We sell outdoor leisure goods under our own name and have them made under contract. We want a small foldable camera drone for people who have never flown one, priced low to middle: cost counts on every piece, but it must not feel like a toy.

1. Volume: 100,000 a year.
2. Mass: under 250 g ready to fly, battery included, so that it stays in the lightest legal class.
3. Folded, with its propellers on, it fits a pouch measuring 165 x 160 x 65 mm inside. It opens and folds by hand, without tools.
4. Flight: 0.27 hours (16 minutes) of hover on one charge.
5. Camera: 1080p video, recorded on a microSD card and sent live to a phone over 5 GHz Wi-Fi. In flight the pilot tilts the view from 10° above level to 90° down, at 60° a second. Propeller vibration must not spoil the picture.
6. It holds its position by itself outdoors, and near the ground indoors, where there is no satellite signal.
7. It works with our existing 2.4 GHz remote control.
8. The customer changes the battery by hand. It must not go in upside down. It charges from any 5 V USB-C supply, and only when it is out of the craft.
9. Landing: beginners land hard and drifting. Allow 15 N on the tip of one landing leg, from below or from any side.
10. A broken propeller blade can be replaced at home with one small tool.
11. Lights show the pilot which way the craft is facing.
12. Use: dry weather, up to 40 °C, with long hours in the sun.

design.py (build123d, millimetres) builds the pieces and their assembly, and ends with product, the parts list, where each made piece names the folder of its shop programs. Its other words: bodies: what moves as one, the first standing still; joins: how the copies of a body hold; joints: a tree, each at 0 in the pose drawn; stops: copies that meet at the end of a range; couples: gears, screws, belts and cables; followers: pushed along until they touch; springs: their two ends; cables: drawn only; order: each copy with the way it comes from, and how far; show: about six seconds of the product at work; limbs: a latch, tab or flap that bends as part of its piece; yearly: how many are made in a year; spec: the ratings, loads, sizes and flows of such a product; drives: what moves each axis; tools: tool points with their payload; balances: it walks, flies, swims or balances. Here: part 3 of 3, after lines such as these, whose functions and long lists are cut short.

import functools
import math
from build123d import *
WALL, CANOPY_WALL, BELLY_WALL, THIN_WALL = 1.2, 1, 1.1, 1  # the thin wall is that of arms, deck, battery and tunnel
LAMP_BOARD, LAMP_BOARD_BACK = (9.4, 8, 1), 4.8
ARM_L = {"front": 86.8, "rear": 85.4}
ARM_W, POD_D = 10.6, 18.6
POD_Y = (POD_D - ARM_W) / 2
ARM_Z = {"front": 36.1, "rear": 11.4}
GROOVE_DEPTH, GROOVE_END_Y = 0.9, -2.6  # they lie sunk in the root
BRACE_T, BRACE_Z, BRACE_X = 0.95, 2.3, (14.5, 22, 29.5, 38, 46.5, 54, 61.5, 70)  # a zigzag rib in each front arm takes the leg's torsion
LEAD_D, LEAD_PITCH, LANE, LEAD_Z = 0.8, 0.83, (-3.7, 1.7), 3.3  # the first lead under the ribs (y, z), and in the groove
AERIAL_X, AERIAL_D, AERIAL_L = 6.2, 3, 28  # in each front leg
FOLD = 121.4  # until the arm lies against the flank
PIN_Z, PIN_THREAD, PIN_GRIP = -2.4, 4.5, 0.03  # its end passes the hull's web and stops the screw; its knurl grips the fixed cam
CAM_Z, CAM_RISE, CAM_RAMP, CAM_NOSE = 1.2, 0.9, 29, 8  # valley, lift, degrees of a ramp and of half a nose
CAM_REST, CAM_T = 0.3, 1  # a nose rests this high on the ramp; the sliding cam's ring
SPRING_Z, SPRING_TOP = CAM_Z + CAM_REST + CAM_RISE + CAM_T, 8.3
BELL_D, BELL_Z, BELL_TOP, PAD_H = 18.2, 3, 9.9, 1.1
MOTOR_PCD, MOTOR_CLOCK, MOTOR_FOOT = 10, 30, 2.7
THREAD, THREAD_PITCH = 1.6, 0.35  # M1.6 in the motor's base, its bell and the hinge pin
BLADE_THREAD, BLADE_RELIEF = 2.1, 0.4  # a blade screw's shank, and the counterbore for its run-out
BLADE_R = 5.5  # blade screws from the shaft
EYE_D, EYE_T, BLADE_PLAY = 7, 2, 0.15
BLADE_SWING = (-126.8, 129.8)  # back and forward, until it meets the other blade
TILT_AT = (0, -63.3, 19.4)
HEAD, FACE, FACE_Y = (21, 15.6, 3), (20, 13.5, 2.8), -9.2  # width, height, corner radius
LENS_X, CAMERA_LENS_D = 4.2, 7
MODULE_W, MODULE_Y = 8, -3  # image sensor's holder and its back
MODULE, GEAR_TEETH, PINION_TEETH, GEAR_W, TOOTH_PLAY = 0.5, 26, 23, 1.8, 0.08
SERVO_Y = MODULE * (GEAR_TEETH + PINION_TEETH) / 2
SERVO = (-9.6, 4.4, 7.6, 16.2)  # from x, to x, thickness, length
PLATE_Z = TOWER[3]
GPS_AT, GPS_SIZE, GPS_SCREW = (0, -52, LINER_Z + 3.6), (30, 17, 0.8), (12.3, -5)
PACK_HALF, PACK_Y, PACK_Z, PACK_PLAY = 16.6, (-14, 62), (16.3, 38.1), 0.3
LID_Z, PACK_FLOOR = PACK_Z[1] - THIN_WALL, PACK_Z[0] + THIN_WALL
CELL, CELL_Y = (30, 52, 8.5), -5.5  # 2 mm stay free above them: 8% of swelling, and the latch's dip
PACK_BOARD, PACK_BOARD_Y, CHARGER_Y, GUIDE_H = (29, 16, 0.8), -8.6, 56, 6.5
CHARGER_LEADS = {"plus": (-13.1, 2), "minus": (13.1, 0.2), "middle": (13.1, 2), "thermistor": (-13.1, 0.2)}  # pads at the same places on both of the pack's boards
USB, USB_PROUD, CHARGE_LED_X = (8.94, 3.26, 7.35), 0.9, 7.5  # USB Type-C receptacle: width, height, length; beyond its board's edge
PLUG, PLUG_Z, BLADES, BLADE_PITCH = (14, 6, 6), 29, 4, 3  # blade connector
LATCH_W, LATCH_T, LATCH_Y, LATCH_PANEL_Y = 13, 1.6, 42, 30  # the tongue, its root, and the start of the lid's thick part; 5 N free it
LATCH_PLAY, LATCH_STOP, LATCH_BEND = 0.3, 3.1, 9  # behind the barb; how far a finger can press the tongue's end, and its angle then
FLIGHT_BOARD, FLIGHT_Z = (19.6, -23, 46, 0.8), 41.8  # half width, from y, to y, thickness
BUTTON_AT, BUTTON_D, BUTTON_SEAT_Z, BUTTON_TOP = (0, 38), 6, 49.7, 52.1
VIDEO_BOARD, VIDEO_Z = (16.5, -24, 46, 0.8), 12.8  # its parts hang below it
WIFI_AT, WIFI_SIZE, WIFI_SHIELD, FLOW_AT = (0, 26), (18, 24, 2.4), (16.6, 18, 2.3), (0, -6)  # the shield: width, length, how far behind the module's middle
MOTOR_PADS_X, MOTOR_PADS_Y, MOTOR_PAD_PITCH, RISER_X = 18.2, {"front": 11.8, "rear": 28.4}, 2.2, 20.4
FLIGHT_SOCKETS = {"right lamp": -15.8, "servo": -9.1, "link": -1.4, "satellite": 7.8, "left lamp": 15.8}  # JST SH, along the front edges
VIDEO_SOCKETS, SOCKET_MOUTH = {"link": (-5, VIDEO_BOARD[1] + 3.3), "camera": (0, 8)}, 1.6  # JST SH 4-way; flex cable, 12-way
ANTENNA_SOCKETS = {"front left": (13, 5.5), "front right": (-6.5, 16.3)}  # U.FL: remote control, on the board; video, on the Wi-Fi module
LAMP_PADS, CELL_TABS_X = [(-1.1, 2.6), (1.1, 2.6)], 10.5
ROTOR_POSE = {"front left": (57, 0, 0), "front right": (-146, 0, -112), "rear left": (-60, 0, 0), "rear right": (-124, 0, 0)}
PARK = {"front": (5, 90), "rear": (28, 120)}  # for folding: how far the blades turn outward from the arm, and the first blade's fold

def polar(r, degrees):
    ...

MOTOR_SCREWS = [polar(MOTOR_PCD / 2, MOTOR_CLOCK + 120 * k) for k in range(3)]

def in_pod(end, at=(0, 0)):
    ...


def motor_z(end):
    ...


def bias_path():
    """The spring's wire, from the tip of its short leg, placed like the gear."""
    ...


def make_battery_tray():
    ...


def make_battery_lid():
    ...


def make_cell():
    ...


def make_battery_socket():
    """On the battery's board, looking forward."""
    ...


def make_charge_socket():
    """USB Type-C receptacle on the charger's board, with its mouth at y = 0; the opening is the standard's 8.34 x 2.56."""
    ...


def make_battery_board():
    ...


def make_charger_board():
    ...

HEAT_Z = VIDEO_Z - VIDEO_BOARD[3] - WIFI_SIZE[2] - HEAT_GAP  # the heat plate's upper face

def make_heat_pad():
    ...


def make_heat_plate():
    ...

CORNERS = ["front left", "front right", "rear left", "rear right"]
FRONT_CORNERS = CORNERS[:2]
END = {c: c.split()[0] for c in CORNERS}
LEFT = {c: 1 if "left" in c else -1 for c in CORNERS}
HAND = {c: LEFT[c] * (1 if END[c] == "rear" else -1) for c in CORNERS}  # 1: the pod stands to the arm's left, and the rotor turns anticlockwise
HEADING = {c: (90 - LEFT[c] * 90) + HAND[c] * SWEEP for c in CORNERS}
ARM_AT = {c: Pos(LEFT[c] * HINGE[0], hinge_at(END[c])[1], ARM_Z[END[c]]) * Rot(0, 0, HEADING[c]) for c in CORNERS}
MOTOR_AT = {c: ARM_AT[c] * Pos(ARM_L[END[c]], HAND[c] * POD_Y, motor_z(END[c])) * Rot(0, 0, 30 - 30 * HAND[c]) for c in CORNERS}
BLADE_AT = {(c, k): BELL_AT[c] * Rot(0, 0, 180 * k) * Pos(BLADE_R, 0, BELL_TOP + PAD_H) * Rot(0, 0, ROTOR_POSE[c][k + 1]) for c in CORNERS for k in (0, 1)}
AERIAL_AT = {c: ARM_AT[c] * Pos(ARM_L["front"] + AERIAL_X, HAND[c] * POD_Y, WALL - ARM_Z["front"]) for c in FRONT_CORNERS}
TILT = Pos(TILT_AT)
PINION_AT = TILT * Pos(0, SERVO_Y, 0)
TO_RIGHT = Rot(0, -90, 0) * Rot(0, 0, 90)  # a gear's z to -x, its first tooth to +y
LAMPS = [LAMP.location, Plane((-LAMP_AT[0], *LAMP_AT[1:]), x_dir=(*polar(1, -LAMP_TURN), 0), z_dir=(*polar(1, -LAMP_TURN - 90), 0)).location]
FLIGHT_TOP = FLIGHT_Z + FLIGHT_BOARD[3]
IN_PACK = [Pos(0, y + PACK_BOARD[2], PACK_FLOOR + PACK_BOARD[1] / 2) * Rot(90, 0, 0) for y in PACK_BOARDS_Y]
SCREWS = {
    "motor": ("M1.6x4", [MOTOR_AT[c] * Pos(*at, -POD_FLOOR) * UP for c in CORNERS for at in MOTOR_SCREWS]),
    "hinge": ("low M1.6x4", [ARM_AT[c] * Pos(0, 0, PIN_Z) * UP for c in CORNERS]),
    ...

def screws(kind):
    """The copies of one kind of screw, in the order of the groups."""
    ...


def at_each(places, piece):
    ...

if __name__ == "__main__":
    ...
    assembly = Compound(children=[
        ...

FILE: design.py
        Pos(WIFI_AT[0], WIFI_AT[1] + WIFI_SHIELD[2], HEAT_Z) * make_heat_pad(),  # Thermal pad-1
        Location() * make_heat_plate(),  # Heat plate-1
        Location() * make_battery_tray(),  # Battery tray-1
        Location() * make_battery_lid(),  # Battery lid-1
        *at_each([Pos(0, CELL_Y, PACK_FLOOR + k * CELL[2]) for k in (0, 1)], make_cell()),  # Cell
        IN_PACK[0] * make_battery_board(),  # Battery board-1
        IN_PACK[1] * make_charger_board(),  # Charger board-1
        IN_PACK[1] * Pos(0, -PACK_BOARD[1] / 2 - USB_PROUD, PACK_BOARD[2]) * make_charge_socket(),  # Charge socket-1
        Pos(0, PACK_BOARD_Y, PLUG_Z) * make_battery_socket(),  # Battery socket-1
        *screws("M1.6x4"),  # Screw M1.6x4
        *screws("low M1.6x4"),  # Screw low M1.6x4
        *screws("1.4x4"),  # Screw 1.4x4
        *screws("1.4x5"),  # Screw 1.4x5
        *screws("1.4x6"),  # Screw 1.4x6
        *screws("1.4x8"),  # Screw 1.4x8
    ])

# ---------------------------------------------------------------- the product

GREY, DARK, BLACK = "#c6c7c9 plastic", "#55565a plastic", "black plastic"
MOTOR = "brushless outrunner motor 1404, 1700 KV, 7.4 V, 3 A, 9 teeth, blade pads M1.6"
SERVO_UNIT = "hobby servo 2 g, coreless, plastic gears 250:1, potentiometer, 5 V, 0.03 N m"
CAMERA_UNIT = "camera module 8 x 8, 5 megapixel, MIPI CSI-2, 3.3 V, with lens and a bundled micro-coaxial lead that ends in a 12-way flex tail"
GPS_UNIT = "satellite receiver and compass module 30 x 17, 5 V, ceramic patch 15 x 15"
SWITCH_UNIT = "tactile switch 6 x 6 x 6, surface mount, 1.6 N"


def made(name, material, finish, **more):
    return name, {"folder": name.lower().replace(" ", "_"), "material": material, "finish": finish, **more}


def bought(name, unit, material, finish, grams, **more):
    return name, {"bought": unit, "material": material, "finish": finish, "grams": grams, **more}


def thread(male, start, end):
    return {"male": male, "d": THREAD, "pitch": THREAD_PITCH, "from": list(start), "to": list(end)}


PIECES = dict([
    *[made(name, "PC-ASA", GREY) for name in ("Hull", "Battery tray", "Battery lid")],
    made("Canopy", "ASA", GREY),
    *[made(name, "ASA", GREY) for name in ("Belly cover", "Rear left cover", "Rear right cover")],
    *[made(f"{c.capitalize()} arm", "PA6-GF30", GREY) for c in CORNERS],
    *[made(f"{c.capitalize()} leg", "PA6-GF30", GREY) for c in FRONT_CORNERS],
    *[made(name, "ASA", BLACK) for name in ("Bay liner", "Camera plate")],
    made("Battery tunnel", "ABS", BLACK),
    *[made(name, "ASA", DARK) for name in ("Camera front", "Camera back", "Pivot yoke", "Gear yoke", "Yoke cap")],
    *[made(name, "acetal (POM)", "white plastic") for name in ("Sliding cam", "Tilt gear", "Tilt pinion")],
    *[made(name, "PA6-GF30", "#d4d6d8 plastic") for name in ("Clockwise blade", "Anticlockwise blade")],
    *[made(name, "FR4", "green") for name in ("Flight board", "Video board", "Battery board", "Charger board")],
    made("Lamp board", "FR4", "white"),
    made("Lamp lens", "PC", "#f4f4f4 plastic"),  # diffusing grade
    made("Tail lens", "PC", "red plastic"),
    made("Power button", "PC", "clear"),
    made("Fixed cam", "PA6-GF30", BLACK),
    made("Hinge spring", "spring steel", "steel"),
    made("Tilt spring", "stainless spring steel 301", "steel", flexible=True),
    made("Hinge pin", "cold-heading steel C10C", "nickel", threads=[thread(False, (0, 0, PIN_Z), (0, 0, PIN_Z + PIN_THREAD))]),
    made("Blade screw", "bolt steel 23MnB4", "nickel", threads=[thread(True, (0, 0, -THREAD_PITCH), (0, 0, -BLADE_THREAD))]),  # class 10.9
    made("Damper", "silicone", "white rubber"),
    made("Heat plate", "aluminium A380", "aluminium"),
    bought("Motor base", MOTOR, "aluminium 7075", "black anodised", 0.7, threads=[thread(False, (*at, 0), (*at, MOTOR_FOOT)) for at in MOTOR_SCREWS]),
    bought("Motor stator", MOTOR, "copper on silicon steel", "copper", 3.6),
    bought("Motor bearing", MOTOR, "bearing steel", "steel", 0.19),
    bought("Motor bell", MOTOR, "aluminium, steel and magnets", "bright aluminium", 4, threads=[thread(False, (x, 0, BELL_TOP + PAD_H - BLADE_RELIEF), (x, 0, BELL_TOP - 1)) for x in (BLADE_R, -BLADE_R)]),
    bought("Aerial", "sleeve dipole aerial, dual band 2.4 and 5 GHz, 3 x 28, on a coaxial lead with U.FL plug", "brass", "nickel", 0.3),
    bought("Camera module", CAMERA_UNIT, "PC and FR4", BLACK, 0.7),
    bought("Camera lens", CAMERA_UNIT, "glass", "#2a2f86 glass", 0.05),
    bought("Tilt servo", SERVO_UNIT, "PA6", BLACK, 2.1),
    bought("Tilt servo output", SERVO_UNIT, "acetal (POM)", "white plastic", 0.05),
    bought("Satellite module", GPS_UNIT, "FR4", BLACK, 1.8),
    bought("Satellite patch", GPS_UNIT, "ceramic", "#d2a98a plastic", 4.2),
    bought("Battery connector", "blade battery plug, 4 ways, 3 mm pitch, 15 A, for boards, with side lugs", "PA6 and gilt brass", BLACK, 1.4),
    bought("Battery socket", "blade battery socket, 4 ways, 3 mm pitch, 15 A, for boards, with side lugs", "PA6 and gilt bronze", BLACK, 0.8),
    bought("Charge socket", "USB Type-C receptacle TYPE-C-31-M-12, 5 V 3 A input", "stainless steel and LCP", "nickel", 0.6),
    bought("Power switch", SWITCH_UNIT, "pa6", BLACK, 0.25),
    bought("Power switch stem", SWITCH_UNIT, "pom", BLACK, 0.058),
    bought("Wi-Fi module", "Wi-Fi video module 18 x 24 on an RTL8735B: H.264 at 1080p and 30 frames a second, 5 GHz, SD host, U.FL socket, 3.3 V, 1 W", "FR4 and nickel silver", "nickel", 1.8),
    bought("Flow camera", "optical flow sensor module 8 x 8 with lens, 3.3 V, SPI", "PC and FR4", BLACK, 0.6),
    bought("Thermal pad", "thermal gap pad 13 x 13 x 1, 3 W/mK, tacky", "silicone", "light blue rubber", 0.45),
    bought("Cell", "lithium polymer pouch cell 853052, 3.7 V, 1300 mAh, 15 C", "foil pouch, lithium polymer", "silver foil", 27),
    ("Screw M1.6x4", {"bought": "ISO7045 M1.6x4"}),
    bought("Screw low M1.6x4", "precision screw M1.6x4, cross recess, wafer head 4.2 x 0.6, nylon patch", "steel", "nickel", 0.11, threads=[thread(True, (0, 0, 0), (0, 0, -4))]),
    *[(f"Screw 1.4x{length}", {"bought": f"TAPPING 1.4x{length}"}) for length in (4, 5, 6, 8)],
])

ARM = {c: f"{c.capitalize()} arm-1" for c in CORNERS}
COVER = {c: f"{c.capitalize()} {'leg' if END[c] == 'front' else 'cover'}-1" for c in CORNERS}
NUMBER = {c: k + 1 for k, c in enumerate(CORNERS)}
BLADE_COPY = {(c, k): f"{'Anticlockwise' if HAND[c] > 0 else 'Clockwise'} blade-{k + 1 + 2 * (END[c] == 'rear')}" for c, k in BLADE_AT}
Z, DOWN, X, RIGHT, BACK = [0, 0, 1], [0, 0, -1], [1, 0, 0], [-1, 0, 0], [0, 1, 0]


def of(c, *pieces):
    """The copies of these pieces at one corner."""
    return [f"{piece}-{NUMBER[c]}" for piece in pieces]


def aerial_of(c):
    return of(c, "Aerial") if c in FRONT_CORNERS else []


def pair_of(c, piece):
    return [f"{piece}-{2 * NUMBER[c] - k}" for k in (1, 0)]


def screws_of(group, c=None):
    kind, places = SCREWS[group]
    before = list(SCREWS)[:list(SCREWS).index(group)]
    first = sum(len(SCREWS[g][1]) for g in before if SCREWS[g][0] == kind)
    names = [f"Screw {kind}-{first + k + 1}" for k in range(len(places))]
    each = len(names) // 4
    return names[each * (NUMBER[c] - 1):each * NUMBER[c]] if c else names


def point(place, x=0, y=0, z=0):
    return [round(v, 3) for v in (place * Pos(x, y, z)).position]


def put(copies, way=None, travel=30):
    return {"put": copies, "from": way, "travel": travel} if way else {"put": copies}


def parked(c):
    """Rotor and blade angles at which both blades trail along the arm, turned outward a little, ready to fold."""
    splay, fold = PARK[END[c]]
    rotor, *blades = ROTOR_POSE[c]
    turn = HEADING[c] + 180 - HAND[c] * (splay + fold) - rotor
    return {f"{c} rotor": round(turn * HAND[c] % 360), f"{c} blade 1": HAND[c] * fold - blades[0], f"{c} blade 2": HAND[c] * (fold - 180) - blades[1]}


def folded(end):
    return {f"{c} fold": FOLD for c in CORNERS if END[c] == end}


def all_parked(*ends):
    return {joint: value for c in CORNERS if END[c] in ends for joint, value in parked(c).items()}


BODIES = {"frame": ["Hull-1"]}
JOINTS, STOPS, DRIVES = [], [], []

for c in CORNERS:
    BODIES |= {f"{c} arm": [ARM[c], COVER[c], *aerial_of(c), *of(c, "Motor base", "Motor stator", "Hinge spring"), *pair_of(c, "Motor bearing"), *screws_of("motor", c), *screws_of("cover", c)],
               f"{c} cam": of(c, "Sliding cam"),
               f"{c} bell": [*of(c, "Motor bell"), *pair_of(c, "Blade screw")],
               **{f"{c} blade {k + 1}": [BLADE_COPY[c, k]] for k in (0, 1)}}
    JOINTS += [
        {"name": f"{c} fold", "type": "hinge", "on": "frame", "moves": f"{c} arm", "at": point(ARM_AT[c]), "axis": [0, 0, -HAND[c]], "range": [0, FOLD], "holds_by": of(c, "Sliding cam", "Fixed cam"), "lifted": True,
         "after": parked(c) if END[c] == "rear" else all_parked("rear") | folded("rear") | parked(c)},
        {"name": f"{c} detent", "type": "slide", "on": f"{c} arm", "moves": f"{c} cam", "at": point(ARM_AT[c]), "axis": Z, "range": [-CAM_REST, CAM_RISE - CAM_REST + 0.1]},
        {"name": f"{c} rotor", "type": "hinge", "on": f"{c} arm", "moves": f"{c} bell", "at": point(MOTOR_AT[c]), "axis": [0, 0, HAND[c]]},
        *[{"name": f"{c} blade {k + 1}", "type": "hinge", "on": f"{c} bell", "moves": f"{c} blade {k + 1}", "at": point(BLADE_AT[c, k]), "axis": Z, "holds_by": "load",  # free; the spin throws it open
           "range": sorted(HAND[c] * end - ROTOR_POSE[c][k + 1] for end in BLADE_SWING), "after": {f"{c} blade {2 - k}": -ROTOR_POSE[c][2 - k]}} for k in (0, 1)]]
    STOPS += [{"joint": f"{c} fold", "at": 0, "between": [ARM[c], "Hull-1"]}, {"joint": f"{c} fold", "at": FOLD, "between": [ARM[c], "Canopy-1" if END[c] == "front" else "Hull-1"]}]
    DRIVES.append({"joint": f"{c} rotor", "by": of(c, "Motor stator", "Motor bell"), "rated": 0.009, "peak": 0.016, "speed": 8200 * 6})  # 5.6 mN m an ampere; 0.008 in hover, 1.3 N of thrust at 3 A
BODIES |= {"camera": ["Camera front-1", "Camera back-1", "Camera module-1", "Camera lens-1", "Tilt gear-1", *screws_of("head")],
           "pinion": ["Tilt pinion-1", "Tilt servo output-1"],
           "button": ["Power button-1", "Power switch stem-1"],
           "battery": ["Battery tray-1", "Battery lid-1", "Cell-1", "Cell-2", "Battery board-1", "Battery socket-1", "Charger board-1", "Charge socket-1"]}
JOINTS += [
    {"name": "camera tilt", "type": "hinge", "on": "frame", "moves": "camera", "at": list(TILT_AT), "axis": X, "range": [-10, 90]},
    {"name": "tilt servo", "type": "hinge", "on": "frame", "moves": "pinion", "at": point(PINION_AT), "axis": X},
    {"name": "power button", "type": "slide", "on": "frame", "moves": "button", "at": [*BUTTON_AT, BUTTON_TOP], "axis": DOWN, "range": [0, 0.25]},
    {"name": "battery", "type": "slide", "on": "frame", "moves": "battery", "at": [0, 20, PLUG_Z], "axis": BACK, "range": [0, 77], "comes_out": True, "after": {"battery latch": LATCH_BEND}, "holds_by": ["Battery lid-1", "Battery tunnel-1"]}]
DRIVES.append({"joint": "camera tilt", "by": ["Tilt servo-1", "Tilt servo output-1"], "rated": 0.01, "peak": 0.03, "speed": 60})

ORDER = [{"group": f"{c} leg", "steps": [put([COVER[c]]), put(aerial_of(c), Z, 40)]} for c in FRONT_CORNERS]
for c in CORNERS:
    ORDER.append({"group": f"{c} arm", "steps": [
        put([ARM[c]]), put([*of(c, "Motor base", "Motor stator", "Motor bell"), *pair_of(c, "Motor bearing")], Z), put(screws_of("motor", c), DOWN),
        put([f"@{c} leg" if c in FRONT_CORNERS else COVER[c]], DOWN), put(screws_of("cover", c), DOWN),
        # the arm lies on its back over the pin; the fixed cam is pressed on last, and keeps the rest in
        put(of(c, "Hinge pin"), Z), put(of(c, "Hinge spring"), DOWN), put(of(c, "Sliding cam"), DOWN), put(of(c, "Fixed cam"), DOWN)]})
ORDER += [
    {"group": "head", "steps": [put(["Camera front-1"]), put(["Camera module-1", "Camera lens-1"], BACK), put(["Camera back-1"], BACK), put(screws_of("head"), BACK)]},
    {"group": "camera", "steps": [
        put(["Gear yoke-1"]), put(["Tilt servo-1", "Tilt servo output-1"], X), put(screws_of("servo"), X), put(["Tilt pinion-1"], RIGHT), put(["Tilt gear-1"], RIGHT), put(["Tilt spring-1"], RIGHT), put(["@head"], X),
        put(["Pivot yoke-1"], X), put(screws_of("yoke"), X), put(["Yoke cap-1"], X), put(["Yoke cap-2"], RIGHT), put(["Camera plate-1"], Z), put(screws_of("plate")[:1], X), put(screws_of("plate")[1:], RIGHT)]},
    {"group": "liner", "steps": [put(["Bay liner-1"]), put(["Damper-1", "Damper-2", "Damper-3"], DOWN, 40)]},
    {"group": "flight board", "steps": [put(["Flight board-1"]), put(["Battery connector-1"], DOWN), put(["Power switch-1", "Power switch stem-1"], Z)]},
    {"group": "video board", "steps": [put(["Video board-1"]), put(["Wi-Fi module-1", "Flow camera-1"], DOWN)]},
    {"group": "heat plate", "steps": [put(["Heat plate-1"]), put(["Thermal pad-1"], Z)]},
    {"group": "canopy", "steps": [put(["Canopy-1"]), put(["Lamp lens-1", "Lamp lens-2"], [0, -1, 0])]},
    {"group": "battery board", "steps": [put(["Battery board-1"]), put(["Battery socket-1"], [0, -1, 0])]},
    {"group": "charger", "steps": [put(["Charger board-1"]), put(["Charge socket-1"], [0, -1, 0])]},
    {"group": "battery", "steps": [put(["Battery tray-1"]), put(["Cell-1"], Z), put(["Cell-2"], Z), put(["@battery board"], Z), put(["@charger"], Z), put(["Battery lid-1"], Z)]},
    put(["Hull-1"]), put(["Tail lens-1"], DOWN), put(["Battery tunnel-1"], Z), put(screws_of("tunnel"), DOWN),
    *[put([f"@{c} arm"], Z, 50) for c in CORNERS], put(screws_of("hinge"), DOWN, 40),
    put(["@liner"], Z, 50), put(screws_of("liner"), Z), put(["@camera"], DOWN, 50),  # the dampers are pushed home from above, before the satellite module covers them
    put(["Satellite module-1", "Satellite patch-1"], Z), put(screws_of("satellite"), Z), put(["Lamp board-1", "Lamp board-2"], Z),
    put(["@flight board"], Z), put(screws_of("flight"), Z), put(["Power button-1"], Z),
    put(["@video board"], DOWN), put(screws_of("video"), DOWN), put(["@heat plate"], DOWN), put(screws_of("heat"), DOWN), put(["Belly cover-1"], DOWN), put(screws_of("belly"), DOWN),
    put(["@canopy"], Z, 50), put(screws_of("canopy"), DOWN, 40),
    put(list(BLADE_COPY.values()), Z, 40), put([f"Blade screw-{k + 1}" for k in range(8)], Z, 40), put(["@battery"], BACK, 80)]


def lead(d, colour, *way):
    """A cable through (body, point) or (body, point, direction); where none is given, the direction is the mean of the way there and the way on."""
    points, through = [Vector(stop[1]) for stop in way], []
    for k, (body, at, *heading) in enumerate(way):
        legs = [(b - a).normalized() for a, b in zip(points[max(k - 1, 0):k + 1], points[max(k, 1):k + 2])]
        direction = Vector(heading[0]) if heading else sum(legs, Vector())
        through.append([body, [round(v, 2) for v in at], [round(v, 3) for v in direction.normalized()]])
    return {"d": d, "finish": f"{colour} rubber", "through": through}


def ribbon(colours, *way):
    """Thin leads side by side, at the pitch of a JST SH plug."""
    return [lead(0.6, colour, *[(body, (x + k - (len(colours) - 1) / 2, y, z), *heading) for body, (x, y, z), *heading in way]) for k, colour in enumerate(colours)]


def on_arm(c, x, y, z, heading=None):
    stop = f"{c} arm", point(ARM_AT[c], x, HAND[c] * y, z)
    return (*stop, point(Rot(0, 0, HEADING[c]), heading[0], HAND[c] * heading[1], heading[2])) if heading else stop


def in_body(side, x, y, z, heading=None):
    stop = "frame", (side * x, y, z)
    return (*stop, (side * heading[0], *heading[1:])) if heading else stop


def down_the_arm(c, row):
    """Side by side under the ribs, then one above the other out of the window and along the root's groove."""
    lane, z, groove = LANE[0] + row * LEAD_PITCH, LEAD_Z + row * LEAD_PITCH, GROOVE_DEPTH - (ARM_W + LEAD_PITCH) / 2
    return [on_arm(c, BRACE_X[-1], lane, LANE[1], RIGHT), on_arm(c, BRACE_X[0], lane, LANE[1], RIGHT), on_arm(c, 8.3, LANE[0] + 0.15, z - 0.1 * row, (-1, -0.25, 0.15 * row)),
            on_arm(c, 3.5, groove, z, RIGHT), on_arm(c, -0.3 if END[c] == "front" else -1.3, groove - 0.2, z, (-1, -0.22, 0))]


def motor_lead(c, k):
    """From the root it hangs in a free loop, which takes up the fold; then it rises past the flight board's edge, where tape holds it, and is soldered from above."""
    end, side, floor, row = END[c], LEFT[c], motor_z(END[c]), 3 - k
    slot = Pos(in_pod(end)) * Rot(0, 0, MOTOR_CLOCK + 180) * Pos(0, (k - 1) * 0.95)
    z, pad = ARM_Z[end] + LEAD_Z + row * LEAD_PITCH, MOTOR_PADS_Y[end] + (k - 1) * MOTOR_PAD_PITCH
    riser = pad + (4.6 if end == "rear" else -4.6)
    way = [on_arm(c, *point(slot, 4.9, 0, floor + 3.4), DOWN), on_arm(c, *point(slot, 4.9, 0, floor + 0.3), DOWN), on_arm(c, *point(slot, 7.9, 0, floor - 2.6), (*polar(1, MOTOR_CLOCK + 180), 0)), *down_the_arm(c, row)]
    if end == "front":
        way += [in_body(side, 9.6 + 0.7 * k, -24.5 - 0.8 * k, z - 11.8, (0.1, 0.8, -0.4)), in_body(side, 19.4, -15.5, 31.5 - k, BACK), in_body(side, 19.6, riser - 7, 31.5 - k, BACK)]
    else:
        way += [in_body(side, 19.3, 35 + k, z + 12, (0.25, -0.25, 0.85))]
    way += [in_body(side, RISER_X, riser, FLIGHT_TOP - 1, Z), in_body(side, (RISER_X + MOTOR_PADS_X) / 2, (riser + pad) / 2, FLIGHT_TOP + 2.8, (MOTOR_PADS_X - RISER_X, pad - riser, 0)),
            in_body(side, MOTOR_PADS_X, pad, FLIGHT_TOP, DOWN)]
    return lead(LEAD_D, ("black", "dark grey", "grey")[k], *way)


def antenna(c):
    side, tip, (x, y), z = LEFT[c], ARM_L["front"], ANTENNA_SOCKETS[c], HEAT_Z + 0.5
    return lead(LEAD_D, "grey", (f"{c} arm", point(AERIAL_AT[c], z=AERIAL_L), Z), on_arm(c, tip + AERIAL_X, POD_Y, -0.2, Z), on_arm(c, tip + 3.3, POD_Y - 1.5, 3, (-1, -0.5, 0)),
                on_arm(c, tip - 9, -2.8, 2.9), *down_the_arm(c, 0),
                in_body(side, 11.5, -28.6, 25, (-0.1, 0.3, -1)), in_body(side, 10.5, -29, 14.5, DOWN), in_body(side, 10.5, -24, z, BACK),
                in_body(side, 10.5, -12, z, BACK), ("frame", (x, y - 6, z), BACK), ("frame", (x, y - 0.9, z + 0.7), BACK))


def lamp_lead(side, k):
    lamp, x = LAMPS[side < 0], FLIGHT_SOCKETS["left lamp"] + k - 0.5
    pad = point(lamp, side * LAMP_PADS[k][0], LAMP_PADS[k][1], -LAMP_BOARD_BACK - LAMP_BOARD[2])
    return lead(0.6, ("red", "black")[::side][k], ("frame", pad, -Plane(lamp).z_dir), in_body(side, x + 3, -57, FLIGHT_MOUTH), in_body(side, x, -32, FLIGHT_MOUTH, BACK), in_body(side, x, FLIGHT_BOARD[1] + 0.8, FLIGHT_MOUTH, BACK))


def charger_lead(pad, colour):
    """Along the pack's side, in the hollow between the two cells' round edges."""
    x, y = CHARGER_LEADS[pad]
    side, z = math.copysign(1, x), PACK_FLOOR + CELL[2] + (0.36 if pad in ("plus", "middle") else -0.36)
    return lead(0.7, colour, ("battery", point(IN_PACK[0], x, y), (side * 0.9, 1, -0.3)),
                *[("battery", (side * CELL[0] / 2, CELL_Y + run, z), BACK) for run in (1.2, CELL[1] - 1)], ("battery", point(IN_PACK[1], x, y, PACK_BOARD[2]), BACK))


def by_camera(x, y, z, heading, body="frame"):
    return body, point(TILT, x, y, z), heading


def into_flight_board(socket):
    return [("frame", (FLIGHT_SOCKETS[socket], FLIGHT_BOARD[1] + y, FLIGHT_MOUTH), BACK) for y in (-2, 0.8)]


def into_video_board(socket):
    """Down through the deck's window; the camera's lead runs on, round the flow camera."""
    (x, y), edge, z = VIDEO_SOCKETS[socket], VIDEO_BOARD[1], VIDEO_Z - VIDEO_BOARD[3] - SOCKET_MOUTH
    lane = x if socket == "link" else MODULE_W / 2 + 1.5
    way = [("frame", (lane, edge - 7.4, z + 5), DOWN), ("frame", (lane, edge - 2.4, z), BACK)]
    if socket == "camera":
        way += [("frame", (lane, edge + 8, z - 1.2), BACK), ("frame", (lane, FLOW_AT[1] + 1.5, z - 1.2), BACK)]
    return [*way, ("frame", (x, y - 2.5, z), BACK)]


FLIGHT_MOUTH = FLIGHT_TOP + SOCKET_MOUTH

# Rails:   7.4 V, 12 A: two cells, through the battery board's protection, its 15 A fuse and the blade connector, to the flight board's planes.
#          The cells' middle stays inside the pack. Its charger takes USB-C, 5 V 2 A, and charges and balances through the protection, by three leads;
#          a fourth comes from its thermistor at the cells' tabs.
#          5 V, 2 A: step-down converter on the flight board, started by the power button and held on by the flight controller.
#          3.3 V: regulator on the flight board (0.2 A), step-down converter on the video board (1 A).
# Motors:  each on its own MOSFET bridge, held to 3 A by its shunt, by three AWG 26 leads in three shades; no encoder or brake, the back-EMF gives the position.
#          The flight controller's RUN line stops all four on the stop command, a stall or a tumble; pulling the battery isolates them.
# Servo:   5 V and a pulse from the flight controller, three leads.   Lamps: 5 V, switched by a MOSFET, two leads each; the tail's red LED sits on the video board.
# Sensors: satellite receiver and compass, 5 V, serial and I2C, six-core lead; camera, 3.3 V, MIPI and I2C, one bundle through its pivot;
#          inertial sensor, barometer and flow camera sit on the boards. Video is recorded on a microSD card.
# Radio:   5 V and serial link between the boards, four leads; the left leg's aerial takes the remote control at 2.4 GHz, the right one sends video at 5 GHz.
CABLES = [
    *[motor_lead(c, k) for c in CORNERS for k in range(3)],
    *[antenna(c) for c in ANTENNA_SOCKETS],
    *[lamp_lead(side, k) for side in (1, -1) for k in (0, 1)],
    lead(1, "black", by_camera(LENS_X, MODULE_Y, 0, BACK, "camera"), by_camera(LENS_X + 3.3, 0.2, 0, X, "camera"), by_camera(11.6, 0, 0, X), by_camera(14.9, 3.4, 0, BACK),  # camera
         by_camera(14.9, SERVO_Y - 3.4, 0, BACK), by_camera(11.5, SERVO_Y, 0, RIGHT), by_camera(8, SERVO_Y, 3.5, Z), by_camera(8, SERVO_Y, PLATE_Z, Z), by_camera(7, 17, 17.8, (-0.3, 1, 0)),
         by_camera(5, 21.6, 22, Z), by_camera(5, 26, 26.2, BACK), by_camera(5, 30.6, 21.6, DOWN), *into_video_board("camera")),
    *ribbon(("brown", "red", "orange"), by_camera(-1, SERVO_Y, SERVO[3] - SERVO[2] / 2, Z), by_camera(-1, SERVO_Y, PLATE_Z, Z), by_camera(-2, 17, 17.8, (-0.3, 1, 0)), by_camera(-4, 21.6, 22, Z),  # servo
         by_camera(-5, 26, 26, (-0.3, 1, 0)), *into_flight_board("servo")),
    lead(1.4, "black", ("frame", point(Pos(GPS_AT), 13.2, 4, GPS_SIZE[2] + SOCKET_MOUTH), X), ("frame", (18, -43, 46.2), BACK), ("frame", (13, -35, 45.6), (-1, 0.9, -0.1)), *into_flight_board("satellite")),
    *ribbon(("black", "red", "white", "yellow"), ("frame", (FLIGHT_SOCKETS["link"], FLIGHT_BOARD[1] + 0.8, FLIGHT_MOUTH), (0, -1, 0)), ("frame", (FLIGHT_SOCKETS["link"], -25, FLIGHT_MOUTH), (0, -1, 0)),
         ("frame", (-2, -30.5, 37.5), DOWN), *into_video_board("link")),
    *[charger_lead(pad, colour) for pad, colour in (("plus", "red"), ("minus", "black"), ("middle", "white"), ("thermistor", "yellow"))],
    *[lead(1.4, colour, *[("battery", (side * CELL_TABS_X, y, PACK_FLOOR + (k + 0.5) * CELL[2])) for y in (CELL_Y, PACK_BOARD_Y + PACK_BOARD[2])])  # the cells' tabs
      for side, k, colour in ((-1, 0, "black"), (1, 0, "red"), (1, 1, "black"), (-1, 1, "red"))]]

OPEN = {f"{c} blade {k + 1}": -ROTOR_POSE[c][k + 1] for c, k in BLADE_AT}


def spun(turns):
    return {f"{c} rotor": 360 * turns for c in CORNERS}


product = {
    "name": "Folding camera quadcopter",
    "yearly": 100000,
    "pieces": PIECES,
    "bodies": BODIES,
    "joins": [
        *[[*of(c, "Hinge pin", "Fixed cam"), "press"] for c in CORNERS],
        ["Tilt pinion-1", "Tilt servo output-1", "press"],
        *[[*of(c, "Aerial"), COVER[c], "glue"] for c in FRONT_CORNERS],
        *[[f"Lamp lens-{k}", "Canopy-1", "glue"] for k in (1, 2)],
        ["Tail lens-1", "Hull-1", "glue"],
        ["Camera lens-1", "Camera module-1", "glue"], ["Yoke cap-1", "Pivot yoke-1", "glue"], ["Yoke cap-2", "Gear yoke-1", "glue"],
        ["Battery connector-1", "Flight board-1", "solder"], ["Power switch-1", "Flight board-1", "solder"],
        ["Wi-Fi module-1", "Video board-1", "solder"], ["Flow camera-1", "Video board-1", "solder"], ["Battery socket-1", "Battery board-1", "solder"], ["Charge socket-1", "Charger board-1", "solder"],
        ["Thermal pad-1", "Heat plate-1", "glue"],  # it clings by its own tack
        ["Cell-1", "Battery tray-1", "glue"], ["Cell-2", "Cell-1", "glue"],  # double-sided tape
        ["Battery lid-1", "Battery tray-1", "weld"]],  # ultrasonic, its energy director not drawn
    "joints": JOINTS,
    "stops": STOPS,
    "couples": [{"follows": "tilt servo", "drive": "camera tilt", "ratio": -GEAR_TEETH / PINION_TEETH, "between": ["Tilt pinion-1", "Tilt gear-1"]}],
    "followers": [{"joint": f"{c} detent", "between": of(c, "Sliding cam", "Fixed cam"), "toward": -1} for c in CORNERS],
    "springs": [{"copy": of(c, "Hinge spring")[0], "from": [f"{c} cam", point(ARM_AT[c], z=SPRING_Z)], "to": [f"{c} arm", point(ARM_AT[c], z=SPRING_TOP)]} for c in CORNERS]
    + [{"copy": "Tilt spring-1", "from": ["camera", point(TILT * TO_RIGHT, *bias_path()[0] @ 0)], "to": ["frame", point(TILT * TO_RIGHT, *bias_path()[2] @ 1)]}],
    "limbs": [{"name": "battery latch", "of": "Battery lid-1", "box": [[-LATCH_W / 2 - 0.3, LATCH_Y, PACK_Z[1] - LATCH_T - LATCH_STOP - 0.2], [LATCH_W / 2 + 0.3, PACK_Y[1] + 0.5, PACK_Z[1] + 2]],
               "at": [0, LATCH_Y, PACK_Z[1] - LATCH_T / 2], "axis": RIGHT, "range": [0, LATCH_BEND]}],
    "drives": DRIVES,
    "tools": [{"on": "Camera front-1", "at": point(TILT, LENS_X, FACE_Y), "payload_kg": 0}],
    "balances": True,
    "cables": CABLES,
    "order": ORDER,
    "show": [
        {"move": spun(1) | OPEN, "seconds": 0.8},
        {"move": spun(4) | {"camera tilt": 90}, "seconds": 1.3, "steady": True},
        {"move": spun(7) | {"camera tilt": 0}, "seconds": 1.3, "steady": True},
        {"move": {joint: value + 2520 * joint.endswith("rotor") for joint, value in all_parked("front", "rear").items()}, "seconds": 0.9},
        {"move": folded("rear"), "seconds": 0.9},
        {"move": folded("front"), "seconds": 0.9}],
    "spec": {"grams": 228,
             "volts": 7.4, "watts": 30, "run_hours": 0.27,  # in hover
             "loads": [*[{"on": COVER["front left"], "newtons": 15, "way": point(Rot(0, 0, HEADING["front left"]), *way), "at": point(AERIAL_AT["front left"], z=-WALL)} for way in (X, RIGHT, BACK, (0, -1, 0), Z)],  # landing, with drift to any side
                       {"on": BLADE_COPY["front left", 0], "newtons": 51, "way": point(Rot(0, 0, ROTOR_POSE["front left"][0]), 1), "at": point(BLADE_AT["front left", 0], 32, 0, EYE_T / 2)}]},  # a blade's pull at full speed
}
